We supply prosthetic parts to orthopaedic workshops and rehabilitation teaching labs from a catalogue. We want to add a motor-driven right hand with five fingers, worn on a forearm socket and controlled by muscle signals; each comes with a bench stand for fitting and demonstration.

1. Volume is 300 hands a year.
2. Adult medium size: at most 200 mm from palm base to middle fingertip; palm at most 95 mm wide and, without the thumb, 50 mm thick; wrist at most 60 mm across.
3. At most 650 g without the stand.
4. It makes a fist, a fingertip pinch and a key grip. Each finger can be commanded alone, and the thumb changes position under power. Every movement, unloaded, takes at most 1 s.
5. Each fingertip presses with 4.4 N (0.45 kg).
6. An outstretched finger or the thumb withstands 50 N on its pad, and four fingers carry a 20 kg bag. A grip holds with the supply off.
7. A knock that folds an open finger or pushes the thumb sideways does no damage.
8. The wearer turns the wrist with the other hand, at least 150° each way. It stays put with a 0.5 kg bottle held 100 mm off the forearm's axis.
9. Our sockets offer a pocket 44 mm in diameter and 24 mm deep, open behind for wires, with a 7.4 V two-cell pack (5 A), two electrode signals and a serial line. Hand tools release the hand and leave the socket fitting in place.
10. Use is from -10 to 45 °C, wiped but not washed, with drops from 1 m.
11. A workshop can change a finger without removing the thumb.
12. The stand bolts to a bench with three M4 screws on a 36 mm circle.
13. Aim for €2,500 to make one, with at most €10,000 of tooling in total.

---

**What 50 N on a fingertip does inside the hand**

I start with the finger, because item 6 sizes most of the metal. One motor has to bend both joints, so the middle joint is coupled to the knuckle. In the longest finger the joints are 38 mm apart and the pad meets the load about 46 mm further on. With the finger straight, the tip segment turns 2.15 times as fast as the knuckle. The lever seen by the drive is therefore 38 + 46 × 2.15 = 137 mm, not 84 mm. Pressing with 4.4 N asks 0.60 N m, and surviving 50 N asks 6.9 N m.

The second load is the bag: 200 N across the fingers, about 100 mm above the palm's base, is roughly 20 N m at the wrist if it pulls square to the palm.

**Where six drives can go**

Four fingers, the thumb's bend and its swing across the palm make six motors. Motors inside the fingers would keep the palm free, but a gear motor with this torque is 12 mm in diameter and 32 mm long, and the little finger has only 26 mm between its joints. So the four finger motors lie side by side in the palm. The knuckles are just under 20 mm apart, and the drive housings are 15 mm wide.

For the last stage I compare a worm wheel at the knuckle with a lead screw. A wheel of 6 mm pitch radius would put 6.9 N m / 6 mm = 1,150 N on one or two small teeth. An M4 × 0.7 screw spreads its load over seven turns of a bronze nut. Its lead angle is 3.6° against a friction angle of nearly 6°, so it holds with the power off and needs no brake. Cables could pull a finger shut, but they would need something else to open it. The screw wins.

The nut pulls a link on a 7 mm crank, whose effective arm is 5.3 mm with the finger straight. A fingertip force of 4.4 N needs 603 / 5.3 = 114 N. The motor gives 41 N mm at 0.85 A, and with greased threads each newton at the nut costs about 0.35 N mm, so it delivers 117 N. Fully open, 5° back from straight, the arm falls to 5.0 mm and the need rises to 120 N.

The 50 N load becomes about 1,360 N there. The M4 thread carries it at 1,360 / 8.8 = 155 MPa, and the link's lower eye at 1,360 / 4.9 = 280 MPa. This rules out plastic for the mechanism: frames, brackets and the fingers' drive links are 7075-T6, lead screws and most pins hardened 420 stainless. The gearbox must not see this thrust, so the screw floats on the motor shaft's flats and pulls on a 6 × 12 × 4.5 thrust bearing with a static rating of 1,590 N.

Two flat rods cross from behind the knuckle to in front of the middle joint and curl the tip. They bow round both hubs, which adds bending, so I cut them from 301 spring steel.

For knocks, the crank pin can slide 3 mm along a slot in the link. The drive closes the finger with the slot's end, but opens it through a small spring in the link. A blow from behind folds the finger by about 30° and leaves the screw alone. The price is a weak opening stroke: 4.3 N × 5.3 mm = 23 N mm, enough to lift the finger but not to push much aside.

**The thumb, with no room left in the palm**

The finger drives end 12 to 16 mm above the palm's base. That strip takes one motor lying crosswise, which I give to the thumb's swing. The thumb's bend motor goes inside the thumb, upside down, and pulls on a 12 mm crank. I estimate 480 N in this screw with 50 N on the pad; its 4 × 9 × 4 bearing is rated 640 N.

The swing motor turns a worm against a 20-tooth bronze wheel. The worm's lead angle is 4.8°, so it should lock, though with less in hand than the screws. Since it can't be driven back, a sideways knock needs another way out. The swivel sits in a clutch between two dry bronze faces pressed by disc springs: 650 N × 2 × 0.2 × 4 mm gives about 1 N m before it slips. The next run to the stop restores the zero.

The bend motor's six leads cross both thumb axes. I braid them, leave 70 mm free between two clips, and lead them up the swing axis, where they mostly twist.

**Carrying the bag to the forearm**

The finger housings screw to one milled 7075 plate with ribs on both faces and a thick foot, bolted to the wrist block. I estimate 130 MPa in the ribs under the bag. Printed nylon fails well below that, so the shells carry none of it.

The wrist is a stainless hub turning in a bronze bush. Ten nested wave washers press two greased bronze faces with 400 N, twice the bag's pull. Friction is 400 × 0.1 × 12 mm × 2 = 0.96 N m, against 0.49 N m from the bottle. A pin in a groove ends the turn at 175° each way, and a rotary connector keeps the wires from twisting.

To release the hand, a central bolt would block the connector. Instead four clamp quadrants with tangential screws draw two conical rims together. The adaptor stays in the socket's pocket. The acetal stand has the same pocket, so one adaptor fits either. It is supplied pressed into the stand; a workshop that uses stand and socket in turn needs a second one.

**Skin, on €10,000 of tooling**

There are fourteen shapes of rigid cover and clip. Injection moulds for them would use up the tooling money several times over, so they are printed in PA12 powder, and the visible ones painted. This also allows undercuts and internal channels, but asks for about 0.3 mm of play on metal. Only the shaped rubber pieces get moulds, simple ones; flat rubber is laser-cut. Metal is cut or coiled from stock. Index, middle and ring finger share one design of fingertip, and all four fingers share one housing, link and drive.

**Building and opening it**

Each finger is built complete with its motor. The wrist block, hub and plate go together first, then the palm shell. The fingers are screwed on from the back, the little one first, followed by the board, thumb and back shell. To change a finger, the workshop eases the rubber cuff off the back shell's edge, removes the shell, unplugs the board, unsolders its two supply wires, and draws the finger out backwards; the little finger needs the ring finger out first. Thumb and palm shell stay on.

**Check against the brief**

- Volume: met by processes that suit 300 a year.
- Size: met. 178 of 200 mm to the fingertip, palm about 82 × 44 of 95 × 50 mm, wrist 53 of 60 mm.
- Mass: about 500 g without the stand, by estimate; to be weighed.
- Grips and speed: grips met in the model, whose joints reach all three poses. Each finger has its own motor and so has the thumb's swing, so each can be commanded alone. At the motors' no-load speed a finger's nut travels 9.9 mm at 12.7 mm/s, 0.78 s; the thumb bends 50° in about 0.8 s and swings 95° in 0.88 s. The swing is to be timed, as the worm's friction slows it.
- Fingertip force: to be tested. With the finger straight, 117 N at the nut against 114 N leaves almost nothing for extra friction; further closed there is more in hand. Fully open it misses by about 3 % at rated current; the board's 1 A limit covers that briefly. This stays open: the gearbox needs more reduction than 32:1, for which 0.78 s of the allowed 1 s leaves room.
- 50 N on a pad: to be tested. The finger's thrust bearing is rated 1,590 N against 1,360 N, and two Ø2 pins are bent hard. The one in the nut sees 680 N × 1.6 mm / 0.81 mm³ = 1,340 MPa, about where its hardened 420 stainless yields, so it must change to bearing steel of the same size. The crank pin sees 680 N × 1.63 mm / 0.785 mm³ = 1,410 MPa if the link presses evenly on both sides of its spring bore, which a hardened dowel should bear.
- 20 kg bag: to be tested, as the plate's stress is an estimate.
- Holding without power: expected of screws and worm at a friction of 0.1; to be tested with the grease and under vibration, the worm above all.
- Knocks: to be tested, with the clutch setting.
- Wrist: range met, 175° against 150° each way; friction to be tested, since it depends on the grease.
- Socket, supply and release: fit and release met, as the adaptor fills the 44 × 24 mm pocket and stays there. The second adaptor, for stand and socket in turn, isn't in the model yet. Five digits at rated torque draw 5 × 0.85 = 4.3 A, and 4.9 A with the swing. Six motors at the board's limit could take 6 A, so the firmware has to keep their sum under the pack's 5 A.
- Temperature and 1 m drop: to be tested. The finger hinges are unsealed, and the thumb's nut is exposed when it is wide open, so wiping is the limit.
- Finger change: met, with a soldering iron for the board's two supply wires.
- Stand: met, three M4 on 36 mm.
- Cost: neither the €2,500 nor the €10,000 of tooling is costed; both need quotes before release, the tooling for seven rubber moulds. Printed covers, stock-cut metal and shared finger parts serve it.

design.py (build123d, millimetres) builds the pieces and their assembly, and ends with product, the parts list, where each made piece names the folder of its shop programs. Its other words: bodies: what moves as one, the first standing still; joins: how the copies of a body hold; joints: a tree, each at 0 in the pose drawn; flexible: thin and springy; stops: copies that meet at the end of a range; loops: pins that close a linkage; couples: gears, screws, belts and cables; springs: their two ends; order: each copy with the way it comes from, and how far; show: about six seconds of the product at work; stands: false if it is held, hung or bolted down; mounted: what a wall, door or bench holds; carries: the load of its use; yearly: how many are made in a year; spec: the ratings, loads, sizes and flows of such a product; drives: what moves each axis; tools: tool points with their payload; harnesses: wires and cables with their ends, holds and runs, cut to length; tolerances: datums, sizes and fits that matter, by piece. Part 1 of 4:

FILE: design.py
"""Five-finger myoelectric right hand on its display post: six motors, eleven joints and a friction wrist."""

import math
from bisect import bisect
from functools import cache
from itertools import accumulate

from build123d import *


# ---- Hand: origin in the palm's base, z to the fingertips, x to the little finger, y out of the palm
BASE_Z = 46  # the post's foot
KNUCKLE_Y = -8
FINGERS = {  # knuckle x, knuckle z, fan angle, proximal size, distal size
    "index": (-28.8, 86.5, -5, "Medium", "Long"),
    "middle": (-9, 87.5, 0, "Long", "Long"),
    "ring": (10.7, 86.5, 3.5, "Medium", "Long"),
    "little": (30, 83.7, 6, "Short", "Short"),
}
PROXIMAL = {"Long": 38, "Medium": 31, "Short": 26}
KNUCKLE_RANGE = (-5, 85)

# ---- Fasteners and fits
PITCH = {1.6: 0.35, 2: 0.4, 2.5: 0.45, 3: 0.5, 4: 0.7}
CLEAR = {1.6: 1.8, 2: 2.2, 2.5: 2.7, 3: 3.4}
SINK = 2.24  # ISO 10642 head, in diameters
DOWEL, DOWEL_RUN = 2, 2.05  # reamed seat and running hole of link pins and ISO 8734 crank pins
ROD_PIN, ROD_PIN_RUN = 2.4, 2.45  # between the shoulders on which the rods are pressed home
PIN, PIN_RUN, PRESS = 3, 3.03, 0.02  # a bush's bore closes by its interference
SLIP, LEAD_IN = 0.02, 0.3  # what a pin that is pushed in by hand lies under size; chamfer of pins and bores
PIN_HEAD, PIN_SLOT, PIN_TAP = (4, 1.5), (1, 0.5), 4.6  # diameter and height; width and depth
BUSH_D, BUSH_FLANGE_D, BUSH_FLANGE = 4, 5, 0.3
PLAY, PRINT_PLAY, SQUEEZE = 0.1, 0.3, 0.4  # machined fits, sintered nylon on metal, pressed rubber

# ---- Finger: origin on the hinge, x across, y to the palm side, z along
TONGUE, ROD_T, CHEEK = 3.8, 1, 1.5
HUB_W = TONGUE + 2 * (PLAY + ROD_T)
FORK = HUB_W + 2 * PLAY
FRAME_W = FORK + 2 * CHEEK
PIN_L = FRAME_W + 2 * BUSH_FLANGE + PLAY
CRANK_R, CRANK_ANGLE = 7, 42
ANCHOR_R, ANCHOR_ANGLE = 5.5, 127  # the rods' pivot on the bracket
LUG_R, LUG_ANGLE = 5, 32  # the rods' pivot on the distal core
EYE_R, ROD_W, ROD_KNEE, ROD_BOW = 2.1, 2.8, (4.6, -1), 0.75
FRAME_BACK, FRAME_FRONT, KNUCKLE_R, CHEEK_R, CRANK_LOBE = -3.9, 3.1, 4.3, 3.1, 2.4
WEB_T, WEB_L, WEB_GAP = 1.5, 9.5, 3.6
EAR_R, KNUCKLE_HUB_R, HEEL, CORE_NECK = 2.6, 2.3, 3.05, 10
TANG = {"Long": (41, 2.2), "Short": (27, 0)}  # length, y of its back at the end
TANG_FRONT = 4.4
SPRING_WIRE, SPRING_R, SPRING_PITCH, SPRING_TURNS, SPRING_LEGS = 0.5, 2.6, 0.52, 7, (4.6, 4.8)
SPRING_PRELOAD = 35  # 3 N mm open, 11.5 closed (1010 MPa): it takes the play out of the linkage
SPRING_PIN, SLEEVE_D, SLEEVE_L = (-1.8, 5.2), 4.4, 4.3
SPRING_SLOT, SPRING_FLOOR = 4.4, LUG_R - EYE_R + 0.2
LINK_L, LINK_T, LINK_SIDE, LINK_FOOT_R, LINK_NECK, LINK_HEAD = 19.2, 2.5, 4.2, 2, 5.6, 2.4
LINK_WAIST, LINK_WAIST_AT, LINK_WAIST_R = 3.6, 3, 3  # the foot swings clear of the floor of the nut's slot
RELIEF, RELIEF_BORE, RELIEF_FLOOR = 3, 2.9, 6.5  # the slot lets a knock fold the finger
RELIEF_WIRE, RELIEF_D, RELIEF_COILS, RELIEF_FREE = 0.4, 2.8, 15.5, 15.8  # 4.3 N fitted, 7.4 N folded: the motor opens the finger through it
RELIEF_FITTED = LINK_L - DOWEL / 2 - RELIEF_FLOOR

# ---- Screw drive, in the finger's frame
SCREW_D, SCREW_Y, LINK_Y, SCREW_TOP = 4, 1.05, 5.55, -11.4
NUT_W, NUT_L, NUT_BACK, NUT_R = 6.2, 10, 3.2, 1.6
NUT_THREAD, NUT_BORE = 5, 4.2  # the thread is short, so that the guide takes the link's tilt
BRACKET_W, BRACKET_BACK, BRACKET_FRONT, BRACKET_TOP = 15, -5.7, -KNUCKLE_Y, -7.6
NECK_FRONT, TONGUE_FOOT, LINK_WAY, LINK_NOTCH = 2.5, -2, (LINK_SIDE + 0.4, 2.8), (-17, 1.6)
GUIDE_FLOOR = SCREW_Y - NUT_BACK - PLAY / 2
PLATE_TAP, PIVOT_TAP, LEAD_TAP, TIE_TAP = 3.6, 4.6, 2.8, 3.2  # depths of blind threads
POCKET_TOP, POCKET_END, SHOULDER_T = -8.8, -29.3, 1.2
THRUSTS = {"finger": (6, 12, 4.5), "thumb": (4, 9, 4)}  # bore, diameter and height of the thrust ball bearings F6-12M and F4-9M
COLLAR_H, FOOT_D, THRUST_WASHER_T, END_PLAY = 1.5, 6, 1, 0.15
STACK = {kind: height + COLLAR_H + END_PLAY + THRUST_WASHER_T for kind, (_, _, height) in THRUSTS.items()}
BRACKET_END = POCKET_END - SHOULDER_T - STACK["finger"]
PLATE_D, PLATE_T, PLATE_R, PLATE_HOLE = 13, 2, 1.7, (5.9, 4.8)
MOTOR_FACE = BRACKET_END - PLATE_T
MOTOR_D, ENCODER_L, ENCODER_D = 10, 2, {"drive": 10, "swing": 7}
GEAR_MOTORS = {"drive": (12, 10, 20, 2, 9), "swing": (10, 13, 18, 1.6, 8)}  # gearbox diameter and length, length of the can, face screws and their distance
MOTOR_L = {kind: gearbox + can + ENCODER_L for kind, (_, gearbox, can, _, _) in GEAR_MOTORS.items()}
MOTOR_BOSS, MOTOR_BOSS_H, MOTOR_TAP = 3.5, 1, 3
SHAFT_D, SHAFT_FLATS, SHAFT_L = 2.5, 1.5, {"drive": 4, "swing": 5}
COUPLING = (3.6, SHAFT_FLATS + PLAY, 2.2)  # length, width and depth of the slot in which screw and worm float on the motor's shaft
CHASSIS_SCREWS = ((-5, -12.5), (5, -26))
SHELL_SCREW_Z, BOARD_SCREW_Z = -11.5, -22
SHELL_THREAD, SHELL_HOLE, SHELL_COUNTERBORE, SHELL_SEAT = 1.6, 2, 3.6, 2  # the head has more room than the shank, and an insert covers its counterbore

# ---- Thumb: origin on the root hinge, x to the back of the hand, y to its pad, z along
SWING_AT, SWING_POSE, SWING_RANGE = (-17.5, 11.5), 6, 95
THUMB_ROOT = (-6, -22.3, 18)  # on the swivel
THUMB_OPEN, THUMB_TRAVEL = 37, 50
THUMB_AXIS, THUMB_POCKET, THUMB_SCREW_END = 7, 15.25, -2.8  # the drive lies upside down in the thumb
THUMB_CRANK_R, THUMB_CRANK_ANGLE, THUMB_LINK_L = 12, 5, 9
THUMB_ANCHOR_R, THUMB_ANCHOR_ANGLE = 7, 10
TIP_HINGE, TIP_PIN = (13.2, 63.9), (4.5, 65.5)
STUB_D, THUMB_EYE_R, THUMB_PIN_HEAD = 3.2, 2.5, 1
HOUSING_Y, HOUSING_FOOT, HOUSING_STEP, HOUSING_NECK = (-0.7, 15.2), -1.5, (9.9, 2.9), 5
ROOT_R, CORNER_R = 3.3, 1.6
TOE_X, TOE_Y, TOE_Z = 1.6, (1.5, 4.9), (-6.5, -5.3)  # the guide's floor runs out to a lip, on which the nut stops
SPINE_T, SPINE_W, SPINE_KEY, SPINE_FROM, SPINE_HEAD = 2.1, 8, 0.8, 5, (57.4, 60.4)
SPINE_SCREWS = (8, 13)
SPINE_X, SPINE_FIT, SPINE_LUG = (PLATE_D / 2, PLATE_D / 2 + SPINE_T), 0.04, 14.4
THUMB_ROD_T, TIE_T, TIE_Y, TIE_FOOT = 1.5, 1.5, (9, 12.3), (15.2, 22.5)  # the spine's second cheek lies beside the rod; front and top of its foot
TIE_X = (-PLATE_D / 2 - PLAY - TIE_T, -PLATE_D / 2 - PLAY)  # it slides over the housing, and its screw draws it home
TIE_SCREW = (TIE_X[0], 12.4, 19)
COVER_SCREWS, COVER_WALL = ((SPINE_X[1], 9, 38.8), (SPINE_X[0], 12.8, 58.9)), 0.8
HALF_SCREWS, HALF_SEAT, HALF_BOSS, BOOT_SEAT = ((14, 40), (14, 52)), -4.4, 3.7, 28.3  # the covers' screws, and their spigot in the boot
LEAD_BUNDLE, LEAD_GRIP, LEAD_CLIP_T, LEAD_CLIP_W, CLIP_SCREW = 2.8, 2.4, 0.8, 4.4, -3.7
PALM_CLIP, THUMB_CLIP_Y, LEAD_SCREW = (-26.5, 48), 0.9, (-3.3, HOUSING_Y[0], 16)
HOOD_R, HOOD_WALL, HOOD_SIDE, HOOD_BEND, HOOD_EYE, HOOD_LAP = 6.3, 1, -21.8, 8, 5.6, 9  # the hood covers the clutch, and the leads up to the swing axis
HOOD_SIDE_T = 2  # its side and shield stand furthest out of the palm, and take the knocks
HATCH_X, HATCH_TOP, HATCH_R, HATCH_T, HATCH_SEAT, HATCH_SCREWS = (-29.6, -9.6), 55.6, 1.5, 1.2, 4.3, ((-25.8, 37.6), (-17, 51.8))
COWL_R, COWL_END = 4.2, (-21, 3.4, 49)  # the hatch's cowl takes the leads from the hood into the palm
SWIVEL_Z, SWIVEL_R, SWIVEL_GAP, SWIVEL_CHEEKS, SWIVEL_BAR = (16.3, 22.5), 5, 10, (-6.5, 7.5), -6.5
NOSE_AT, NOSE_R = 6, 1.5  # the swing's two stops

# ---- Swing drive and wrist block
MODULE, WHEEL_TEETH, WHEEL_W, WHEEL_D, WORM_R = 0.6, 20, 4, 13.5, 3.6
THROAT_W, HORN = 2.8, 0.2  # the width over which the wheel wraps the worm, and how far its teeth stand out beside that
WORM_Y, WORM_Z = SWING_AT[1] - WORM_R - MODULE * WHEEL_TEETH / 2, 9
WORM_L, WORM_BORE, WORM_JOURNAL, WORM_WASHER_T, WORM_PLAY = 6.5, 9, 4.8, 1.5, 0.02
WORM_BUSH_D, WORM_BUSH_PITCH, WORM_BUSH_L = 6, 0.75, 3.8
SWING_MOTOR_X, FLANGE_D, FLANGE_T, FLANGE_SEAT, FLANGE_NOTCH = -8.2, 11.2, 3.3, 1.6, 3.3  # the heads of the motor's screws stay inside the flange's bore
SQUARE, SWING_FOOT_D, SWING_D, SWIVEL_BORE = 5, 5, 7, 6
FOOT_BUSH_D, SWING_BUSH_D, LUG_RADII = 6, 8.5, (4.2, 5.7)
CLUTCH_D, CLUTCH_WASHER_T, CLUTCH_PLATE_T = 2 * SWIVEL_R, 0.5, 1  # 650 N on two dry faces: the thumb slips at 1 N m
CLUTCH_FLATS, CLUTCH_TAP = 5, 5.5
DISC_PACKS, DISCS, DISC_D, DISC_BORE, DISC_T, DISC_RISE = 3, 2, 8, 3.2, 0.5, 0.06  # nested pairs in series: set 300 degrees past snug, 130 short of flat
BLOCK_X, BLOCK_Y, BLOCK_Z, BLOCK_R = (-24.2, 12), 16.8, (1, 5.7, 14.3, 16), 2.1
BARREL_Y, BARREL_CROWN, GEARBOX_Y, WHEEL_ROOM, WHEEL_FLOOR = (-6, 10.5), -1.4, -3.8, (6.65, 11.15), 5.7
GEARBOX_X, GEARBOX_WALL, GEARBOX_FLOOR = SWING_AT[0] + 6.9, 3, WORM_Z - WORM_BORE / 2 - 0.9
WHEEL_WALL = SWING_AT[0] + WHEEL_D / 2 + 1.3  # the wheel clears the cutter's radius
WIRE_WAY, WIRE_SEAT, WIRE_BORE = (0, -8.4), 8, 5.5
WIRE_RECESS, WIRE_RECESS_Z = 9, 2
WORM_SENSE = -1  # right-handed
CHASSIS_T, CHASSIS_FLANGE, BLOCK_SCREWS = 2.5, (6.6, 33.5), [(x, z) for x in (-7, 7.8) for z in (20, 29)]
BUTTRESS_X, BUTTRESS_TOP = (10.5, 16), 28  # the barrel runs on under a buttress, which backs the flange inside the palm's heel
WRIST_PCD, WRIST_SCREW_ANGLES, PILOT = 30, (65, 115, 245, 295), 20
CHASSIS = ((-22, 16, 3), (22, 16, 3), (29, 41, 6), (33.6, 47, 6), (36.4, 73.4, 1.5), (20.5, 75, 2), (19, 76.5, 2),
           (0.5, 78, 2), (-19, 78, 2), (-35.4, 76.3, 1.5), (-33, 50, 6), (-29.4, 44, 6))
CHASSIS_PAD = (BARREL_CROWN, 33)  # y and top of the thick foot that is screwed to the block
BACK_RIBS, BACK_RIB_Y, BACK_RIB_TOP = ((-17.6, -14.6), (-2.6, 1.8), (13.8, 17.8)), -4, 43  # between the motors
FRONT_RIBS, FRONT_RIB_Y, FRONT_RIB_Z = ((-13, -9.5), (-2, 2), (16, 19.5)), 6.4, (34, 66)
LID_SCREWS, PALM_SCREWS = ((-33.3, 41), (33.7, 38)), ((-17.5, 71.5), (19.2, 70))
BOARD_Y, STANDOFF_AT, STANDOFF_STUD = -14, (-0.7, 37), 3
STANDOFF_L = BACK_RIB_Y - BOARD_Y
BOARD_X, BOARD_Z, BOARD_T, BOARD_R = (-23.5, 23.5), (25, 71), 1, 2
ANTENNA, ANTENNA_AT, ANTENNA_LEAN = (14, 5, 0.3), (-35.6, 2, 25), 12  # a foil on the shell's side wall, over 7 mm from the palm's metal
WRIST_SOCKET, SUPPLY_PADS, ANTENNA_SOCKET = (1.5, 28.2), (7.9, 30.15), (-9.4, 60.1)
MOTOR_PLUGS = {"index": ("J2", -17.4, 28.2, 0), "middle": ("J3", -7.4, 28.2, 0), "ring": ("J4", 17.4, 28.2, 0),  # socket, x, z, turn
               "little": ("J5", 20.3, 54.5, 90), "swing": ("J6", 20.3, 44.5, 90), "thumb": ("J7", -20.3, 52.9, 270)}

# ---- Wrist
WRIST_D, WRIST_H, CONE_H, CONE_TOP_D = 53, 13.5, 5.5, 46.5
CLAMP_SCREW_R, CLAMP_GAP, CLAMP_SEAT, CLAMP_BORE = 23.4, 0.4, 4, 4
CLAMP_MOUTH = ((7.6, 1.25), (11, 1.9))  # ends of the counterbore's oval mouth: place and radius
NECK_D, RIM_D, RIM_H, RIM_ANGLE, CLAMP_ROOM = 39, 42, 1.8, 20, 0.5  # a V-band: only the flanks touch
HUB_D, HUB_Z, SPIGOT_D, HUB_BORE, HUB_END = 39.5, -2.5, 20, 15, -24.8
CONE_RECESS, CONE_BORE, CONE_END, FRICTION_D, FRICTION_T = 42.6, 22, -16, 28, 1
REGISTER_D, REGISTER_END, KEY_AT, KEY_H = 31, -12, (0, -17.5), 2  # spigot and pin that set the hand on the adaptor
STOP_R, STOP_W, STOP_DEPTH, WRIST_TURN = 16.5, 2.5, 1.8, 175
WAVES, WAVE_T = 10, 0.3  # nested, 400 N, twice the rated pull, on two greased bronze faces: about 1 N m
WAVE_H, SHIM_T, CLIP_T, CLIP_GROOVE = 1.4, 0.5, 1.2, 19  # DIN 988 shims, DIN 471 circlip
CAP_D, CAP_BORE, CAP_END, CAP_FLOOR, CAP_MOUTH = 30.8, 29.2, -33.5, 1.5, 14
PLUG_D, PLUG_PITCH, PLUG_THREAD, PLUG_FLANGE, CONTACTS = 16, 1, 4, (17, 1.5), ((7, 4), (5, 6), (3, 8))
JACK_D, JACK_THREAD, JACK_PITCH, JACK_PLATE_D, JACK_PLATE_T = 12, 8, 0.75, 42, 2
GROMMET_Z, GROMMET_T, GROMMET_BORE = -11, 2, 2.6
SOCKET_D, SOCKET_L, SOCKET_BORE = 44, 24, 41  # the room that the wrist takes in a socket
POST_D = (51.5, 53.2)
POST_BORE, POST_NOTCH, POST_PCD, POST_SCREWS = 28, 6, 36, 3

# ---- Skin. Rows: z, x from, x to, y from, y to, fullness (palm side, back)
WALL = 1.5
PALM_ROWS = ((0.3, -22.8, 22.8, -22, 22, (2, 2), 0), (3, -26.2, 24.4, -22, 22, (2.6, 2.2), 0), (7, -30.3, 27.5, -22, 22, (3.3, 2.4), 0),
             (11, -33, 30.8, -22, 22, (3.5, 2.6), 0), (16, -35.3, 34, -22, 22, (3.5, 2.8), 0), (27, -38, 36.6, -22, 21, (3.5, 3), 0),
             (41, -39.6, 38.4, -22, 17, (3.7, 3.2), -1), (56, -40.5, 40, -22, 13, (4, 3.5), -2), (70, -40, 40, -21.5, 12, (4, 4.1), -3),
             (80, -39.2, 39.4, -20.3, 10, (4, 4.7), -4), (86, -38.3, 38.8, -19.1, 6, (4, 5), -5), (92, -37, 38, -17.8, 0, (4, 5), -7))
KNUCKLE_LINE = ((-44, 79), (-37.5, 85.3), (-34, 87.5), (-29, 88.2), (-20.5, 86.8), (-15, 88.8), (-9, 90), (-3.5, 88.9), (1.5, 87.3), (10, 87.8),
                (15.5, 86.6), (22, 84.1), (28, 83.9), (33.5, 83.4), (37.5, 80.8), (44, 72))
SEAM = ((-13.6, 8), (-12.6, 18), (-13.2, 30), (-12.5, 44), (-8, 57), (-2, 70), (-1.5, 95))
CUFF_Z, SEAM_GAP = 10.5, 0.1
LIP_T, LIP_L, LIP_Z, LIP_GAP = 0.9, 2, (20, 70), (-14, -4)  # the shells' skirt behind the cuff, and the tongue behind their seam
KNUCKLE_EDGE, VALLEYS, VALLEY_R, VALLEY_Z = 1, (-20, 1, 20.5), 20, (73, 86)
PALM_FACE, PALM_SEAT, LEDGE_Z = 8, 4.1, 15.9
THENAR, HEEL_RAMP = (0, 15), (46, 17)  # where the palm's flat rises into the heel, along x and z
BUTTON_AT, BUTTON, BUTTON_RIM, BUTTON_SEAT, SWITCH_H = (1, 63), (6.3, 8.9), 4, -19.6, 2.1
RIM_FOOT_DEPTH, RIM_FOOT_W = 2, 6  # the button's rim runs down into the back, which falls away to the knuckles
INSERTS, INSERT, INSERT_T = ((-29.7, 76.5), (-9, 77.7), (10, 76.2), (28.9, 73.4)), (9.4, 3.9), 1.5
SOUND_AT, SOUND_SLOT, SOUND_PITCH = (-17.6, 40.6), (3.5, 0.9), 2
EDGE_PAD, EDGE_PAD_T, EDGE_PAD_Y = ((34.2, 15), (36.9, 22), (38.6, 34), (39.8, 45), (40.7, 56)), 1.3, (-6, 4)
RIBS, RIB_R = 10, 1.1
PALM_PAD, PALM_PAD_AT, PALM_PAD_T = (50, 11), (6, 61.7), 1
COVER_BACK, COVER_FRONT, COVER_W, COVER_WAIST, NOTCH = -6.8, 7.5, 13.8, 12.4, (4.6, 9.6)
NOTCH_TOP, COVER_LOCK = {"Long": 12.2, "Medium": 10, "Short": 9.6}, (6.3, 0, 13.5)
HEEL_BEVEL = (0.6, 1.5)  # across and inward: a cover's heel turns clear of the round corners of the shell's opening
LOCK_PAD, LOCK_PAD_X = 4.6, PIN_L / 2 + PLAY  # the frame's pad under the cover's screw
DISTAL_ROWS = {"Long": ((2, -6.3, 6.3, -6.6, 6.4, 2.8), (8, -6.4, 6.4, -6.6, 6.8, 2.8), (17, -6, 6, -6, 6.9, 2.6), (25, -5.9, 5.9, -5.6, 7, 2.5),
                        (34, -5.3, 5.3, -3.1, 8.2, 2.4), (43, -4.9, 4.9, 0.2, 9.8, 2.3), (52.5, -4.5, 4.5, 2.3, 10.7, 2.2)),
               "Short": ((2, -6.2, 6.2, -6.6, 6.4, 2.8), (8, -6.2, 6.2, -6.5, 6.8, 2.8), (16, -5.6, 5.6, -5.7, 6.7, 2.6), (24, -5.2, 5.2, -3.8, 7.2, 2.4),
                         (34.3, -4.6, 4.6, -0.8, 8, 2.2))}
PAD_LINE = {"Long": ((-8, 3.6), (-4.5, 5), (-0.5, 7.5), (1, 11), (-1.2, 16), (-3.1, 21), (-1.2, 26), (2.6, 32), (5.8, 42), (8.2, 55)),
            "Short": ((-8, 3.6), (-4.5, 5), (-0.5, 7.5), (1.4, 12), (1.9, 20), (3.4, 28), (5.2, 38))}
FOLD = 1.2  # slope of the bevels that let a middle joint fold
THUMB_ROWS = ((30, -10.7, 10.1, -3, 18.6, 3), (39, -10.5, 10, -2.8, 17.8, 3), (48, -10.4, 10, -3.3, 17.2, 3), (61.5, -10.3, 10, -3.2, 16.6, 3.1))
BOOT_ROWS = ((-8.5, -13.2, 10.6, -6.8, 17.8, (4.5, 2.8), 0), (5, -13.4, 10.6, -6.6, 17.8, (4.5, 3.1), 4), (12, -13.2, 10.6, -5.4, 17.8, (4.5, 3.2), 6),
             (22, -12, 10.4, -3.8, 17.9, (4.5, 3.3), 7.8), (28, -10.9, 10.2, -3.2, 18.9, (3.3, 3.1), 7.8), (31.5, -10.7, 10.1, -3, 18.8, (3.1, 3.1), 7.8))
BOOT_WALL, BOOT_MOUTH, BAND_Z = 1.2, ((25, 18), (15.5, 16, 3), (10.5, 12, 4), (10.5, -1, 4), (3, -1, 2), (-1.5, -10)), 33.5
BEAD_DEPTH, BEAD_H, GROOVE_WALL, SPIGOT_NOTCH = 1.5, 2, 1, -4.5  # two beads inside the boot's rim lie in grooves of the spigot
BEAD_Y = (BOOT_ROWS[-1][3] + BOOT_WALL + BEAD_DEPTH, BOOT_ROWS[-1][4] - BOOT_WALL - BEAD_DEPTH)
THUMB_TIP_ROWS = ((60.5, -9.8, 9.4, -2.2, 17, 2.9), (68, -9.3, 9, -0.5, 17.7, 2.7), (77, -7.8, 7.8, 2.6, 17.9, 2.4), (85, -6.6, 6.6, 4.1, 15.7, 2.3),
                  (93.5, -5, 5, 5, 13, 2.2))
THUMB_PAD_LINE = ((21, 70.4), (16, 71.4), (12.6, 73.4), (11, 77.5), (11, 85), (9.4, 96))
THUMB_TANG = (6.2, 9.8, 84)


# ---- Sculpted bodies


def section(x, y0, y1, z0, z1, n, mid, slope, side):
    """The outline across X at x: y0 to y1 wide at height mid, z0 to z1 high. n: 2 an ellipse, 3 full, 6 nearly square; (above, below) if they differ. Both halves lean in from mid by slope, the draft."""
    y, half, edges = (y0 + y1) / 2, (y1 - y0) / 2, []
    for high, power in zip((z1 - mid, z0 - mid), n if isinstance(n, tuple) else (n, n)):
        if abs(high) < 1e-6:
            edges.append(Edge.make_line((x, y1, mid), (x, y0, mid)))
            continue
        lean = min(slope * abs(high), 0.6 * half)
        turns = [k * math.pi / 400 for k in range(401)]
        rise = [abs(math.sin(t)) ** (2 / power) if 0 < k < 400 else 0 for k, t in enumerate(turns)]
        fine = [Vector(x, y + (half - lean * r) * math.copysign(abs(math.cos(t)) ** (2 / power), math.cos(t)), mid + high * r) for t, r in zip(turns, rise)]
        run = [0, *accumulate((b - a).length for a, b in zip(fine, fine[1:]))]
        spots = [(bisect(run, s := run[-1] * k / 12) - 1, s) for k in range(1, 12)]
        points = [fine[0], *(fine[i] + (fine[i + 1] - fine[i]) * ((s - run[i]) / (run[i + 1] - run[i])) for i, s in spots), fine[-1]]
        ways = [Vector(0, -lean, way * high).normalized() * (run[-1] / 12) for way in (1, -1)]
        edges.append(Edge.make_spline(points, ways, parameters=list(range(13)), scale=False))
    return Wire([edges[side < 0], Edge.make_line((x, y0, mid), (x, y1, mid))] if side else edges)


def rounded(s, depth, how):
    """Rows that close the end s over depth: a "dome", a barrel about "y" or "z" (which narrows at its tip, for draft), or "flat" with an edge of that radius."""
    x, y0, y1, z0, z1, n, mid = s
    y, out = (y0 + y1) / 2, []
    for f in (0.12, 0.2, 0.3, 0.4, 0.5, 0.6, 0.7, 0.8, 0.87, 0.93, 0.97, 0.99, 1):
        fy, fz = {"dome": (f, f), "y": (1, f), "z": (f, 1 - (1 - f) ** 4 * 1.3), "flat": (1, 1)}[how]
        edge = abs(depth) * (1 - f) * (how == "flat")
        out.append((x + depth * (1 - math.sqrt(1 - f * f)), y + (y0 - y) * fy + edge, y + (y1 - y) * fy - edge, mid + (z0 - mid) * fz + edge, mid + (z1 - mid) * fz - edge, n, mid))
    return out


def even(rows):
    """Rows at even steps, on curves that pass through the given ones and never overshoot them: a loft through uneven sections bulges."""
    flat = [(*r[:5], *(r[5] if isinstance(r[5], tuple) else (r[5], r[5])), r[6]) for r in rows]
    steps = [math.hypot(b[0] - a[0], max(abs(v - u) for u, v in zip(a[1:5], b[1:5]))) for a, b in zip(flat, flat[1:])]
    rates = [[(v - u) / h for u, v in zip(a, b)] for a, b, h in zip(flat, flat[1:], steps)]
    slopes = [rates[0], *([2 * p * q / (p + q) if p * q > 0 else 0 for p, q in zip(a, b)] for a, b in zip(rates, rates[1:])), rates[-1]]
    out, count = [], min(max(round(sum(steps) / 15), 20), 40)
    for i in range(count):
        s, k = i * sum(steps) / (count - 1), 0
        while k < len(steps) - 1 and s > steps[k]:
            s, k = s - steps[k], k + 1
        t, h = s / steps[k], steps[k]
        r = [(1 + 2 * t) * (1 - t) ** 2 * a + t * (1 - t) ** 2 * h * p + t * t * (3 - 2 * t) * b + t * t * (t - 1) * h * q for a, b, p, q in zip(flat[k], flat[k + 1], slopes[k], slopes[k + 1])]
        out.append((*r[:5], (r[5], r[6]), r[7]))
    return out


def laid(rows, wall, start, end, past):
    rows = [(*r[:5], r[5] if len(r) > 5 else 2.5, r[6] if len(r) > 6 else (r[3] + r[4]) / 2) for r in rows]
    if wall:
        slope = lambda k, i: (rows[min(k + 1, len(rows) - 1)][i] - rows[max(k - 1, 0)][i]) / (rows[min(k + 1, len(rows) - 1)][0] - rows[max(k - 1, 0)][0])
        rows = [(r[0], *(r[i] + wall * math.hypot(1, slope(k, i)) * (1 if i % 2 else -1) for i in range(1, 5)), *r[5:]) for k, r in enumerate(rows)]
    for way, how in ((1, start), (-1, end)):
        first, rest = (rows[0], rows[1:]) if way > 0 else (rows[-1], rows[-2::-1])
        first = (first[0] + way * (wall if how else -past * bool(wall)), *first[1:])
        rows = ((rounded(first, way * max(how[0] - wall, 1), how[1]) if how else [first]) + rest)[::way]
    return even(rows)


def body(rows, wall=0.0, start=None, end=None, side=0, past=1.0, draft=1.5, at=Plane.XY):
    """A smooth solid along X through rows (x, y0, y1, z0, z1, n, mid); n and mid may be left off; mid = z0 (a flat bottom) is for solid bodies with square or dome ends only.
    start, end: (depth, "dome", "y", "z" or "flat") closes that end inside the first or last x, round or with an edge radius, and the next row lies further in than depth; None cuts it square and leaves it open.
    With wall: the room inside, which runs past an open end. side: 1 or -1 gives only what lies above or below mid; a room then reaches 1 past it, so that a half shell is the one less the other. at: where X, Y and Z lie."""
    rows = [(*r[:6], r[6] - side * bool(wall)) for r in laid(rows, wall, start, end, past)]
    near = [(rows[max(k - 1, 0)], rows[min(k + 1, len(rows) - 1)]) for k in range(len(rows))]
    steep = [min(math.hypot(1, max(abs(b[1] - a[1]), abs(b[2] - a[2])) / (b[0] - a[0])), 4) for a, b in near]
    return Solid.make_loft([at * section(*r, math.tan(math.radians(draft)) * s, side) for r, s in zip(rows, steep)])


@cache
def skin(rows, wall=0.0, start=None, end=None):
    """A sculpted body that stands along z."""
    return body(list(rows), wall, start, end, draft=0, at=Plane((0, 0, 0), (0, 0, 1), (0, 1, 0)))


# ---- Sketches and holes

X, Y, Z = Vector(1, 0, 0), Vector(0, 1, 0), Vector(0, 0, 1)
LOW = (Align.CENTER, Align.CENTER, Align.MIN)
CUT, KEEP = Mode.SUBTRACT, Mode.INTERSECT
FAR = 120


def polar(radius, angle):
    return radius * math.cos(math.radians(angle)), radius * math.sin(math.radians(angle))


CRANK, ANCHOR, LUG = polar(CRANK_R, CRANK_ANGLE), polar(ANCHOR_R, ANCHOR_ANGLE), polar(LUG_R, LUG_ANGLE)


def outline(plane, *corners):
    """A polygon; a third number rounds that corner."""
    with BuildSketch(plane) as sketch:
        with BuildLine():
            Polyline(*(c[:2] for c in corners), close=True)
        make_face()
        for u, v, radius in (c for c in corners if len(c) > 2):
            fillet(sketch.vertices().sort_by_distance((u, v, 0))[0], radius)
    return sketch.sketch


def curved(plane, curve, *corners, tangents=None):
    """A spline, closed by straight lines through the corners."""
    with BuildSketch(plane) as sketch:
        with BuildLine():
            Spline(*curve, tangents=tangents)
            Polyline(curve[-1], *corners, curve[0])
        make_face()
    return sketch.sketch


def lobed(plane, *circles):
    """The outline of a band laid anticlockwise round circles (u, v, radius); a negative radius is a hollow, 0 a corner."""
    lines = []
    for (u, v, r), (u2, v2, r2) in zip(circles, circles[1:] + circles[:1]):
        normal = math.degrees(math.atan2(v2 - v, u2 - u) - math.acos((r - r2) / math.hypot(u2 - u, v2 - v)))
        lines.append((Vector(u, v) + polar(r, normal), Vector(u2, v2) + polar(r2, normal)))
    with BuildSketch(plane) as sketch:
        with BuildLine():
            for (a, b), (c, _) in zip(lines, lines[1:] + lines[:1]):
                Line(a, b)
                if (c - b).length > 1e-6:
                    TangentArc(b, c, tangent=b - a)
        make_face()
    return sketch.sketch


def brick(xs, ys, zs, mode=Mode.ADD):
    """A box between two values on each axis; one number is a centred width."""
    spans = [(-s / 2, s / 2) if isinstance(s, (int, float)) else sorted(s) for s in (xs, ys, zs)]
    with Locations(tuple(a for a, _ in spans)):
        Box(*(b - a for a, b in spans), align=Align.MIN, mode=mode)


def boss(at, way, d, length, mode=Mode.ADD):
    with Locations(Plane(at, z_dir=way)):
        Cylinder(d / 2, length, align=LOW, mode=mode)


def hole(at, way, d, depth=FAR):
    boss(at, way, d, depth, CUT)


def cross_hole(at, d):
    hole((-FAR / 2, *at), X, d)


def tapped(at, way, d, depth):
    """A blind thread, with three pitches of core hole under it."""
    hole(at, way, d, depth)
    hole(at, way, d - PITCH[d], depth + 3 * PITCH[d])


def countersunk(at, way, d, depth):
    hole(at, way, CLEAR[d], depth)
    with Locations(Plane(at, z_dir=way)):
        Cone(SINK * d / 2, 0, SINK * d / 2, align=LOW, mode=CUT)


def lead_in(at, way, d, size=LEAD_IN):
    with Locations(Plane(at, z_dir=way)):
        Cone(d / 2 + size, d / 2 - size, 2 * size, align=LOW, mode=CUT)


def pin_seat(at, d, width, size=LEAD_IN):
    """A reamed hole along x, with a lead-in at both mouths."""
    cross_hole(at, d)
    for side in (1, -1):
        lead_in((side * width / 2, *at), X * -side, d, size)


def turned(*corners):
    """Half the section of a turned piece, as (diameter, z)."""
    return outline(Plane.XZ, *((d / 2, z) for d, z in corners))


def finger_frame(name):
    x, z, fan = FINGERS[name][:3]
    return Pos(x, KNUCKLE_Y, z) * Rot(0, fan, 0)


def point(frame, *at):
    return (frame * Pos(*at)).position


def heading(frame, way):
    return point(frame, *way) - frame.position


BOARD_HOLES = [(p.X, p.Z) for p in (point(finger_frame(name), 0, 0, BOARD_SCREW_Z) for name in ("middle", "ring"))] + [STANDOFF_AT]
ANTENNA_FRAME = Pos(*ANTENNA_AT) * Rot(0, 90 - ANTENNA_LEAN, 0)
SHELL_SCREWS = [point(finger_frame(name), 0, BRACKET_BACK, SHELL_SCREW_Z) for name in ("middle", "ring", "little")]


# ---- Palm covers


@cache
def palm_body(wall=0.0):
    """The palm's outside, or with a wall the room in it."""
    face = PALM_FACE - 0.8 * wall
    with BuildPart() as hollow:  # room for the thumb and the fingertips
        ramp = ((THENAR[0] + wall / 2, face), (THENAR[1] + 1.5 * wall, 24))
        extrude(curved(Plane.XY.offset(LEDGE_Z - 0.8 * wall), ramp, (-60, 24), (-60, face), tangents=((1, 0), (1, 1.6))), FAR, Z)
    with BuildPart() as palm:
        add(skin(PALM_ROWS, wall))
        line = [(x, z - 1.2 * wall) for x, z in KNUCKLE_LINE]
        extrude(curved(Plane.XZ, line, (44, FAR), (-44, FAR)), 40, both=True, mode=CUT)
        if not wall:
            fillet(palm.edges().filter_by(lambda edge: edge.bounding_box().min.Z > KNUCKLE_LINE[-1][1]), KNUCKLE_EDGE)
        ramp = ((face, HEEL_RAMP[0] - wall / 2), (24, HEEL_RAMP[1] - 1.6 * wall))
        extrude(curved(Plane.YZ, ramp, (24, FAR), (face, FAR), tangents=((0, -1), (1, -1.2))), 60, both=True, mode=CUT)
        add(hollow.part, mode=CUT)
    return palm.part


def outside(depth, top):
    """All that lies less than depth under the palm's skin, up to that height."""
    with BuildPart() as layer:
        brick(FAR, FAR, (CUFF_Z - LIP_L - 1, top))
        add(skin(PALM_ROWS, depth), mode=CUT)
    return layer.part


@cache
def palm_casing():
    """Both shells as one, with the fingers' openings."""
    with BuildPart() as skirt:
        add(outside(WALL + PLAY + LIP_T, CUFF_Z + WALL))
        brick(FAR, LIP_GAP, FAR, CUT)  # the motors' ends pass here
    with BuildPart() as room:
        add(palm_body(WALL))
        add(skirt.part, mode=CUT)
        for name in FINGERS:  # solid between the fingers, with a floor in front of the chassis
            with Locations(finger_frame(name)):
                brick(25, (BRACKET_FRONT + CHASSIS_T + 0.3, 30), (BRACKET_TOP - 2, 20), CUT)
    with BuildPart() as casing:
        add(palm_body())
        add(room.part, mode=CUT)
        add(outside(WALL + PLAY, CUFF_Z), mode=CUT)
        brick(FAR, FAR, (-5, CUFF_Z - LIP_L), CUT)
        for name in FINGERS:
            with BuildSketch(Plane(finger_frame(name) * Pos(0, COVER_BACK - 1.6, BRACKET_TOP - 0.6))):
                RectangleRounded(COVER_W + 0.9, 40, 3, align=(Align.CENTER, Align.MIN))
            extrude(amount=20, mode=CUT)
    return casing.part


def back_side(gap):
    return curved(Plane.YZ, [(y + gap, z) for y, z in SEAM], (-40, SEAM[-1][1]), (-40, SEAM[0][1]))


@cache
def on_back(x, z):
    """The plane that touches the back of the hand there, z outward and x along the hand."""
    at, normal = min(skin(PALM_ROWS).find_intersection_points(Axis((x, -50, z), Y)), key=lambda hit: hit[0].Y)
    normal = normal if normal.Y < 0 else -normal
    return Plane(at, Z - normal * normal.Z, normal)


def oval(y, more):
    with BuildSketch(Plane((BUTTON_AT[0], y, BUTTON_AT[1]), X, -Y)) as sketch:
        Ellipse(BUTTON[0] + more, BUTTON[1] + more)
    return sketch.sketch


def make_back_shell():
    crown = on_back(*BUTTON_AT).origin.Y
    with BuildPart() as inside:
        for at in SHELL_SCREWS:
            boss(at, -Y, 6.4, 10)
        for x, z in LID_SCREWS:
            boss((x, CHASSIS_T, z), -Y, 4.4, 24)
        for at in INSERTS:
            with BuildSketch(on_back(*at)):
                SlotOverall(INSERT[0] + 2.4, INSERT[1] + 2.4)
            extrude(amount=-INSERT_T - 1)
        extrude(oval(BUTTON_SEAT, 2.5), 4, -Y)
        add(skin(PALM_ROWS, WALL / 2), mode=KEEP)
    brim = oval(crown + 0.4, BUTTON_RIM + 1)
    with BuildPart() as rim:
        loft([brim, oval(crown - 0.3, BUTTON_RIM - 1), oval(crown - 0.5, BUTTON_RIM / 2)])
        loft([brim, oval(crown + RIM_FOOT_DEPTH, RIM_FOOT_W)])
        add(skin(PALM_ROWS, WALL / 3), mode=CUT)
    with BuildPart() as shell:
        add(palm_casing())
        extrude(back_side(0), 60, both=True, mode=KEEP)
        for x in VALLEYS:  # between the knuckles
            low, high = (on_back(x, z) for z in VALLEY_Z)
            way = (high.origin - high.z_dir * 0.3 - low.origin).normalized()
            hole(low.origin + (low.z_dir - way * low.z_dir.dot(way)).normalized() * VALLEY_R - way * 5, way, 2 * VALLEY_R, 25)
        add(inside.part)
        add(rim.part)
        loft([oval(crown - 0.6, BUTTON_RIM / 2 - 0.2), oval(crown + 0.3, 0)], mode=CUT)
        extrude(oval(BUTTON_SEAT, 0.2), 5, -Y, mode=CUT)
        for at in INSERTS:
            with BuildSketch(on_back(*at).offset(0.2 - INSERT_T)):
                SlotOverall(INSERT[0] - SQUEEZE, INSERT[1] - SQUEEZE)
            extrude(amount=3, mode=CUT)
        with BuildSketch(Plane.XZ.offset(18)):
            with Locations(SOUND_AT), GridLocations(0, SOUND_PITCH, 1, 3):
                SlotOverall(*SOUND_SLOT)
        extrude(amount=6, mode=CUT)
        for at in SHELL_SCREWS:  # the inserts hide these screws
            hole(at, -Y, SHELL_HOLE)
            hole(at - Y * SHELL_SEAT, -Y, SHELL_COUNTERBORE)
        for x, z in LID_SCREWS:
            hole((x, CHASSIS_T, z), -Y, 1.7, 6.5)
    return shell.part


def hatch_outline(y, play=0.0):
    (left, right), foot, top = HATCH_X, CHASSIS_FLANGE[1] + 2 * PLAY + play / 2, HATCH_TOP - play
    return outline(Plane.XZ.offset(-y), (left + play, foot, HATCH_R), (right - play, foot), (right - play, top, HATCH_R), (left + play, top, HATCH_R))


def cowl(radius):
    """From the hood's eye, leaning back into the palm."""
    ends = (*SWING_AT, CHASSIS_FLANGE[1] + PRINT_PLAY), COWL_END
    with BuildPart() as tube:
        for at in ends:
            with BuildSketch(Plane(at, -Y, Z)):
                Circle(radius)
        loft()
    return tube.part


def make_lead_hatch():
    """Shuts the window through which the thumb's leads are laid and clipped."""
    with BuildPart() as hatch:
        add(cowl(COWL_R))
        brick(FAR, (-FAR, PALM_FACE - HATCH_T / 2), FAR, CUT)
        extrude(hatch_outline(PALM_FACE, 2 * PLAY), HATCH_T, -Y)
        add(cowl(COWL_R - HOOD_WALL), mode=CUT)
        for x, z in HATCH_SCREWS:
            boss((x, CHASSIS_T, z), Y, 6.6, PALM_FACE - CHASSIS_T)
            hole((x, 0, z), Y, CLEAR[2] + PRINT_PLAY)
            hole((x, HATCH_SEAT, z), Y, 4.6)
    return hatch.part


def make_palm_shell():
    with BuildPart() as bosses:
        for x, z in LID_SCREWS + PALM_SCREWS:
            boss((x, CHASSIS_T, z), Y, 6.6, 12)
        with Locations(ANTENNA_FRAME):  # a flat for the antenna
            brick(ANTENNA[0] + 1, ANTENNA[1] + 1, (-4, 0))
        add(palm_body(WALL / 2), mode=KEEP)
    with BuildPart() as tongue:
        add(skin(PALM_ROWS, WALL / 2))
        extrude(back_side(SEAM_GAP + PLAY), 60, both=True, mode=CUT)
        add(skin(PALM_ROWS, WALL + PLAY))
        brick(FAR, FAR, LIP_Z, KEEP)
        add(skin(PALM_ROWS, WALL + PLAY + LIP_T), mode=CUT)
        extrude(back_side(0.75 * LIP_L), 60, both=True, mode=KEEP)
        extrude(back_side(-LIP_L / 2), 60, both=True, mode=CUT)
    sill = CHASSIS_FLANGE[1] + 2 * PLAY
    with BuildPart() as shell:
        add(palm_casing())
        extrude(back_side(SEAM_GAP), 60, both=True, mode=CUT)
        add(tongue.part)
        add(bosses.part)
        for x, z in LID_SCREWS + PALM_SCREWS:
            hole((x, 0, z), Y, CLEAR[2] + 0.3)
            hole((x, PALM_SEAT, z), Y, 4.6)
        for x, z in LID_SCREWS:
            hole((x, CHASSIS_T, z), -Y, 4.9)
        for x, z in BLOCK_SCREWS:  # room for their tips
            hole((x, CHASSIS_FLANGE[0], z), Y, 4, 4 * PLAY)
        brick((BLOCK_X[0] - 2 * PLAY, GEARBOX_X + 1), (0, PALM_FACE + 2 * PLAY), (BLOCK_Z[2], sill), CUT)  # the block's apron fills this window
        hole((*SWING_AT, BLOCK_Z[2]), Z, CLUTCH_D + 6 * PLAY, sill - BLOCK_Z[2])
        hole(SWING_AT, Z, WHEEL_D + 1, CUFF_Z + WALL + PLAY)  # the skirt clears the worm wheel
        brick([SWING_AT[0] + side * (SWIVEL_R + 2 * PLAY) for side in (1, -1)], (0, SWING_AT[1]), (BLOCK_Z[2], SWIVEL_Z[0]), CUT)
        extrude(hatch_outline(PALM_FACE - 2 * WALL), 3 * WALL, Y, mode=CUT)
        extrude(edge_band(3, PLAY), EDGE_PAD_Y[1] - EDGE_PAD_Y[0] + 2 * PLAY, Y, mode=CUT)
    return shell.part


def make_cuff():
    with BuildPart() as room:
        add(skin(PALM_ROWS, WALL))
        brick(FAR, FAR, (-5, BLOCK_Z[0]), CUT)
    with BuildPart() as cuff:
        add(skin(PALM_ROWS))
        brick(FAR, FAR, (CUFF_Z, FAR), CUT)
        add(room.part, mode=CUT)
        boss((0, 0, BLOCK_Z[0]), -Z, CONE_RECESS - 0.6, 3)  # skirt on the hub's flange
        hole((0, 0, BLOCK_Z[0]), -Z, HUB_D + 0.05)
        brick((0, SWING_MOTOR_X + MOTOR_L["swing"] + 2 * PLAY), (WORM_Y - 3, WORM_Y + 3), (WORM_Z - ENCODER_D["swing"] / 2 - 2 * PLAY, FAR), CUT)  # for the swing motor's end
    return cuff.part


def make_button():
    crown = on_back(*BUTTON_AT).origin.Y
    with BuildPart() as button:
        extrude(oval(BUTTON_SEAT, 0), BUTTON_SEAT - crown + 0.3, -Y)
        fillet(button.edges().sort_by(Axis.Y)[0], 0.6)
        extrude(oval(BUTTON_SEAT, 2), 0.9, Y)  # sealing flange
        boss((BUTTON_AT[0], BUTTON_SEAT, BUTTON_AT[1]), Y, 3, BOARD_Y - BUTTON_SEAT - BOARD_T - SWITCH_H - 2 * PLAY)
    return button.part


def make_knuckle_insert():
    with BuildPart() as insert:
        with BuildSketch():
            SlotOverall(*INSERT)
        extrude(amount=INSERT_T)
    return insert.part


def edge_band(more=0.0, play=0.0):
    ends = [-play] + [0] * (len(EDGE_PAD) - 2) + [play]
    with BuildSketch(Plane.XZ.offset(play - EDGE_PAD_Y[0])) as sketch:
        with BuildLine():
            outer = Spline(*((x + more, z + e) for (x, z), e in zip(EDGE_PAD, ends)))
            inner = Spline(*((x - EDGE_PAD_T, z + e) for (x, z), e in zip(EDGE_PAD, ends)))
            Line(outer @ 0, inner @ 0)
            Line(outer @ 1, inner @ 1)
        make_face()
    return sketch.sketch


def make_edge_pad():
    crest, width = Edge.make_spline([(x, EDGE_PAD_Y[0], z) for x, z in EDGE_PAD]), EDGE_PAD_Y[1] - EDGE_PAD_Y[0]
    with BuildPart() as pad:
        extrude(edge_band(), width, Y)
        for k in range(RIBS):
            boss(crest @ ((k + 0.5) / (RIBS + 0.6)), Y, 2 * RIB_R, width)
    return pad.part


def make_palm_pad():
    with BuildPart() as pad:
        with BuildSketch():
            RectangleRounded(*PALM_PAD, 5)
        extrude(amount=PALM_PAD_T)
    return pad.part


# ---- Finger covers


def proximal_cover(size):
    length, half, waist = PROXIMAL[size], COVER_W / 2, COVER_WAIST / 2
    rows = ((-8, -half, half, COVER_BACK, COVER_FRONT, 3.3), (3, -half, half, COVER_BACK, COVER_FRONT, 3.3),
            (length / 2, -waist, waist, COVER_BACK + 0.2, COVER_FRONT, 3.3), (length - 3.2, 0.3 - half, half - 0.3, COVER_BACK, COVER_FRONT, 3.3))
    with BuildPart() as cover:
        add(skin(rows, end=(0.9, "flat")))
        heel = -COVER_BACK + 0.2
        side = outline(Plane.YZ, (-heel, -heel, heel - PLAY), (heel, -heel, heel - PLAY), (heel, NOTCH[0]), (9, NOTCH[1]), (9, length - 9 * FOLD), (0, length), (-heel, length - 4.8))
        extrude(side, 10, both=True, mode=KEEP)
        across, inward = HEEL_BEVEL
        bevel = ((half + across, heel - 2 * inward), (half + across, heel + inward), (half - 2 * across, heel + inward))
        for way in (1, -1):
            revolve(outline(Plane.XY, *((way * x, -radius) for x, radius in bevel)), Axis.X, 180, mode=CUT)
        brick(FRAME_W + PRINT_PLAY, (FRAME_BACK - PLAY, FRAME_FRONT - PLAY + PRINT_PLAY), FAR, CUT)
        brick(PIN_L + 2 * PLAY, BUSH_FLANGE_D + 2 * PLAY, FAR, CUT)
        brick(FORK + 2 * PLAY, (0, LUG[0] + EYE_R + PLAY), FAR, CUT)
        brick(FORK + 4 * PLAY, (-10, 0), (-10, NOTCH_TOP[size]), CUT)  # the notch that shows the rods
        brick(FRAME_W - 0.8, (-10, 0), (-10, NOTCH[0]), CUT)
        brick(FRAME_W + PRINT_PLAY, (-KNUCKLE_R - PLAY, 10), (-10, 13), CUT)  # room for the crank
        brick(PIN_L + 4 * PLAY, (0, 10), (-10, CRANK[1] + DOWEL), CUT)
        cross_hole((0, 0), PIN_HEAD[0] + PRINT_PLAY)
        countersunk(COVER_LOCK, -X, 2, COVER_LOCK[0])
        hole(COVER_LOCK, X, SINK * 2)
    return cover.part


def make_long_proximal_cover():
    return proximal_cover("Long")


def make_medium_proximal_cover():
    return proximal_cover("Medium")


def make_short_proximal_cover():
    return proximal_cover("Short")


def tang_outline(size, more=0.0):
    length, back = TANG[size]
    return (TANG_FRONT + more, length + more), (back - more, length + more), (FRAME_BACK + 1.5 - more, length / 2.2), (FRAME_BACK - more, CORE_NECK)

@cache
def fingertip(size):
    """The distal segment's outside."""
    with BuildPart() as tip:
        add(skin(DISTAL_ROWS[size], start=(1.6, "flat"), end=(4.5, "dome")))
        gap = CHEEK_R + 0.3
        extrude(outline(Plane.YZ, (-4.5, 0), (-2, gap), (gap / FOLD - 0.4, gap), (10, 10 * FOLD + 0.5), (10, 0)), 10, both=True, mode=CUT)
    return tip.part


def shell_side(size):
    line = PAD_LINE[size]
    return curved(Plane.YZ, line, (line[0][0], line[-1][1]))


def core_root(play=PLAY):
    brick(HUB_W + play, (FRAME_BACK - PLAY / 2, 2), (0, CORE_NECK + PLAY), CUT)
    brick(HUB_W + 4 * PLAY, (1, 10), (0, LUG[1] + EYE_R + 3), CUT)


def fingertip_shell(size):
    with BuildPart() as shell:
        add(fingertip(size))
        extrude(shell_side(size), 10, both=True, mode=KEEP)
        core_root(PRINT_PLAY)
        tang = tang_outline(size, PLAY / 2)
        extrude(outline(Plane.YZ, (12, 0), (12, tang[0][1]), *tang[1:], (tang[-1][0], 0)), (TONGUE + PRINT_PLAY) / 2, both=True, mode=CUT)
    return shell.part


def finger_pad(size):
    with BuildPart() as pad:
        add(fingertip(size))
        extrude(shell_side(size), 10, both=True, mode=CUT)
        core_root()
        brick(TONGUE + PLAY, (FRAME_BACK, TANG_FRONT + PLAY / 2), (0, TANG[size][0] + PLAY), CUT)
    return pad.part


def make_long_fingertip_shell():
    return fingertip_shell("Long")


def make_short_fingertip_shell():
    return fingertip_shell("Short")


def make_long_finger_pad():
    return finger_pad("Long")


def make_short_finger_pad():
    return finger_pad("Short")


# ---- Thumb covers

ROD_X = -PLATE_D / 2 - PLAY - THUMB_ROD_T
TIP_SEAT, COVER_SPLIT, COVER_TOP, COVER_EAR = 6.5, -3, 58.8, 10.2


def bead_grooves(more=0.0):
    rim = BOOT_ROWS[-1][0]
    for ys in ((-FAR, BEAD_Y[0] + more), (BEAD_Y[1] - more, FAR)):
        brick(FAR, ys, (rim - BEAD_H, rim), CUT)


@cache
def thumb_cover():
    with BuildPart() as room:
        add(skin(THUMB_ROWS, 1.2))
        brick((SPINE_X[1] - 1, 20), FAR, (0, FAR), CUT)
    with BuildPart() as seam:
        brick(FAR, FAR, (BAND_Z, BAND_Z + 0.6))
        add(skin(THUMB_ROWS, 0.35), mode=CUT)
    with BuildPart() as spigot:  # the boot is stretched over this
        top = BOOT_ROWS[-1]
        add(skin(((BOOT_SEAT, top[1] - 0.1, top[2], top[3] - 0.1, top[4] + 0.2, *top[5:]), top, (BAND_Z - 0.6, *top[1:3], top[3] + 0.1, top[4] - 0.3, *top[5:])), BOOT_WALL - SQUEEZE))
        brick(FAR, (BEAD_Y[0] + GROOVE_WALL, BEAD_Y[1] - GROOVE_WALL), FAR, CUT)
        bead_grooves()
        brick((-FAR, SPINE_X[0]), FAR, (BOOT_SEAT, BAND_Z - 0.6), KEEP)
        brick((-FAR, SPIGOT_NOTCH), (BEAD_Y[0], THUMB_AXIS), FAR, CUT)  # the leads pass here
    with BuildPart() as cover:
        add(skin(THUMB_ROWS))
        add(room.part, mode=CUT)
        add(seam.part, mode=CUT)
        brick(FAR, FAR, (0, BOOT_ROWS[-1][0]), CUT)
        add(spigot.part)
        for at in HALF_SCREWS:
            boss((HALF_SEAT, *at), X, HALF_BOSS, 7.5)
            brick((HALF_SEAT, HALF_SEAT + 7.5), (at[0], at[0] + 2.7), (at[1] - HALF_BOSS / 2, at[1] + HALF_BOSS / 2))
        brick((-FAR, SPINE_X[0]), FAR, (COVER_TOP, FAR), CUT)
        extrude(outline(Plane.YZ, (-10, COVER_TOP), (COVER_EAR - 1.5, COVER_TOP, 1), (COVER_EAR + 1.5, COVER_TOP + 6), (-10, COVER_TOP + 6)), 20, X, mode=CUT)
        brick((-FRAME_W / 2 - PLAY, SPINE_X[0]), (THUMB_AXIS, SPINE_LUG + 5.5 * PLAY), (SPINE_HEAD[0] - PLAY, FAR), CUT)
        brick((0, SPINE_X[1]), (THUMB_AXIS - SPINE_W / 2 - PLAY, THUMB_AXIS + SPINE_W / 2 + PLAY), (0, FAR), CUT)
    return cover.part


def make_thumb_back_cover():
    with BuildPart() as cover:
        add(thumb_cover())
        brick((-FAR, COVER_SPLIT), FAR, (BOOT_ROWS[-1][0] - PLAY, FAR), CUT)
        for at in COVER_SCREWS:
            hole(Vector(at) - X, X, CLEAR[1.6])
            hole(X * COVER_WALL + at, X, 3.5)
        for at in HALF_SCREWS:
            hole((COVER_SPLIT, *at), X, 1.25, 5)
    return cover.part


def make_thumb_front_cover():
    with BuildPart() as cover:
        add(thumb_cover())
        brick((-FAR, COVER_SPLIT), FAR, (BOOT_ROWS[-1][0] + PLAY, FAR), KEEP)
        for at in HALF_SCREWS:
            cross_hole(at, CLEAR[1.6] + PLAY)
            hole((HALF_SEAT, *at), -X, 3.3)
        brick((HALF_SEAT, 0), (TIE_Y[0], TIE_Y[1] + PLAY), (0, FAR), CUT)  # the bosses pass the spine's cheek
    return cover.part


def boot_body(wall=0.0):
    return skin(BOOT_ROWS, wall, start=(7.5, "dome"))


def boot_mouth():
    return outline(Plane.YZ, *BOOT_MOUTH, (BOOT_MOUTH[0][0], BOOT_MOUTH[-1][1]))


def make_thumb_boot():
    with BuildPart() as room:
        add(boot_body(BOOT_WALL))
        bead_grooves(SQUEEZE)  # the beads press on the grooves' floors
    with BuildPart() as boot:
        add(boot_body())
        add(room.part, mode=CUT)
        extrude(boot_mouth(), 20, both=True, mode=CUT)  # the swivel passes here
    return boot.part


def thumb_tip():
    return skin(THUMB_TIP_ROWS, end=(3.5, "dome"))


def thumb_pad_side():
    return curved(Plane.YZ, THUMB_PAD_LINE, (THUMB_PAD_LINE[0][0], THUMB_PAD_LINE[-1][1]))


def make_thumb_tip_shell():
    y, z = TIP_HINGE
    with BuildPart() as shell:
        add(thumb_tip())
        extrude(thumb_pad_side(), 12, both=True, mode=CUT)
        extrude(outline(Plane.YZ, (-5, z - 1.4), (y - 3.4, z - 1.7), (y, z), (y + 2, z + 1.8), (y + 8, z + 2.6), (y + 8, 50), (-5, 50)), 12, both=True, mode=CUT)
        brick(PIN_L + 3 * PLAY, (y - 5, 20), (50, z + CHEEK_R + 0.3), CUT)  # room for the spine's fork
        top = TIP_PIN[1] + EAR_R + PLAY
        brick((-PLATE_D / 2 - PLAY, HUB_W / 2), (TIP_PIN[0] - EAR_R - PLAY, y - 4), (50, top), CUT)
        back, front, end = THUMB_TANG
        room = outline(Plane.YZ.offset(HUB_W / 2), (TIP_PIN[0] - EAR_R - PLAY, 50), (y + CHEEK_R + PLAY, 50), (y + CHEEK_R + PLAY, top - 1), (front + PLAY, top + 4), (front + PLAY, end + PLAY),
                       (back - PLAY, end + PLAY), (TIP_PIN[0] - EAR_R - PLAY, TIP_PIN[1] + 1))
        extrude(room, HUB_W + PRINT_PLAY, -X, mode=CUT)
        brick((-12, -PLATE_D / 2), (TIP_PIN[0] - 3.2, TIP_PIN[0] + 5.5), (50, top + 0.3), CUT)  # way in for the rod
        cross_hole(TIP_HINGE, 5.4)
        hole((0, *TIP_PIN), X, CLEAR[2])
        hole((TIP_SEAT, *TIP_PIN), X, 4.6)
    return shell.part


def make_thumb_pad():
    with BuildPart() as pad:
        add(thumb_tip())
        extrude(thumb_pad_side(), 12, both=True, mode=KEEP)
    return pad.part


# ---- Finger mechanism


def plate_holes(turn=0):
    """The two screws of a motor plate, about the drive's axis."""
    return [Vector(s * PLATE_HOLE[0], s * PLATE_HOLE[1]).rotate(Axis.Z, turn) for s in (1, -1)]


def screw_seat(kind, at, way):
    """Bore for a lead screw's washer, collar and thrust bearing."""
    hole(at, way, THRUSTS[kind][1] + PLAY, STACK[kind])
    lead_in(at, way, THRUSTS[kind][1] + PLAY)
    hole(at, way, SCREW_D + PLAY, STACK[kind] + SHOULDER_T + 1)


def make_knuckle_bracket():
    with BuildPart() as bracket:
        brick(BRACKET_W, (BRACKET_BACK, BRACKET_FRONT), (BRACKET_END, BRACKET_TOP))  # drive housing
        foot = (BRACKET_BACK, BRACKET_TOP, 0), (NECK_FRONT, BRACKET_TOP, 0)
        extrude(lobed(Plane.YZ, *foot, (0, 0, KNUCKLE_HUB_R), (*ANCHOR, ANCHOR[0] - BRACKET_BACK)), TONGUE / 2, both=True)
        hollow = (-KNUCKLE_HUB_R - CORNER_R - PLAY, TONGUE_FOOT + CORNER_R, -CORNER_R)  # room for the rods
        extrude(lobed(Plane.YZ, *foot, (0, 0, KNUCKLE_HUB_R), hollow, (BRACKET_BACK, TONGUE_FOOT, 0)), HUB_W / 2, both=True)
        pin_seat((0, 0), PIN, HUB_W)
        pin_seat(ANCHOR, ROD_PIN_RUN, TONGUE)
        with BuildSketch(Plane.XZ.offset(-GUIDE_FLOOR)):  # the nut's guide; its ends are the finger's stops
            with Locations((0, (POCKET_TOP + POCKET_END) / 2)):
                RectangleRounded(NUT_W + PLAY, POCKET_TOP - POCKET_END, NUT_R)
        extrude(amount=-20, mode=CUT)
        brick(LINK_WAY[0], (LINK_WAY[1], 20), (POCKET_TOP - 1, BRACKET_TOP), CUT)  # the link's way
        screw_seat("finger", (0, SCREW_Y, BRACKET_END), Z)
        for at in plate_holes():
            tapped(at + (0, SCREW_Y, BRACKET_END), Z, 1.6, PLATE_TAP)
        for x, z in CHASSIS_SCREWS:
            countersunk((x, BRACKET_BACK, z), Y, 2, FAR)
        for z, d in ((SHELL_SCREW_Z, SHELL_THREAD), (BOARD_SCREW_Z, 2)):
            hole((0, GUIDE_FLOOR, z), -Y, d)
    return bracket.part


def proximal_frame(size):
    length = PROXIMAL[size]
    web = (length - WEB_GAP - WEB_L, length - WEB_GAP)
    with BuildPart() as frame:
        side = lobed(Plane.YZ, (0, 0, KNUCKLE_R), (*CRANK, CRANK_LOBE), (FRAME_FRONT + 4, 11, -4), (0, length, CHEEK_R), (-CHEEK_R, web[1], 0), (FRAME_BACK, web[1], 0), (FRAME_BACK, 8, 0))
        extrude(side, FRAME_W / 2, both=True)
        brick(FORK, (FRAME_BACK + WEB_T, 20), FAR, CUT)
        brick(FORK, FAR, (-10, web[0]), CUT)
        brick(FORK, FAR, (web[1], FAR), CUT)
        for z in (0, length):
            pin_seat((0, z), BUSH_D, FRAME_W, LEAD_IN / 2)
        cross_hole(CRANK, DOWEL_RUN)
        boss((LOCK_PAD_X, *COVER_LOCK[1:]), -X, LOCK_PAD, LOCK_PAD_X - FRAME_W / 2)
        hole((0, *COVER_LOCK[1:]), X, 2)
    return frame.part


def make_long_proximal_frame():
    return proximal_frame("Long")
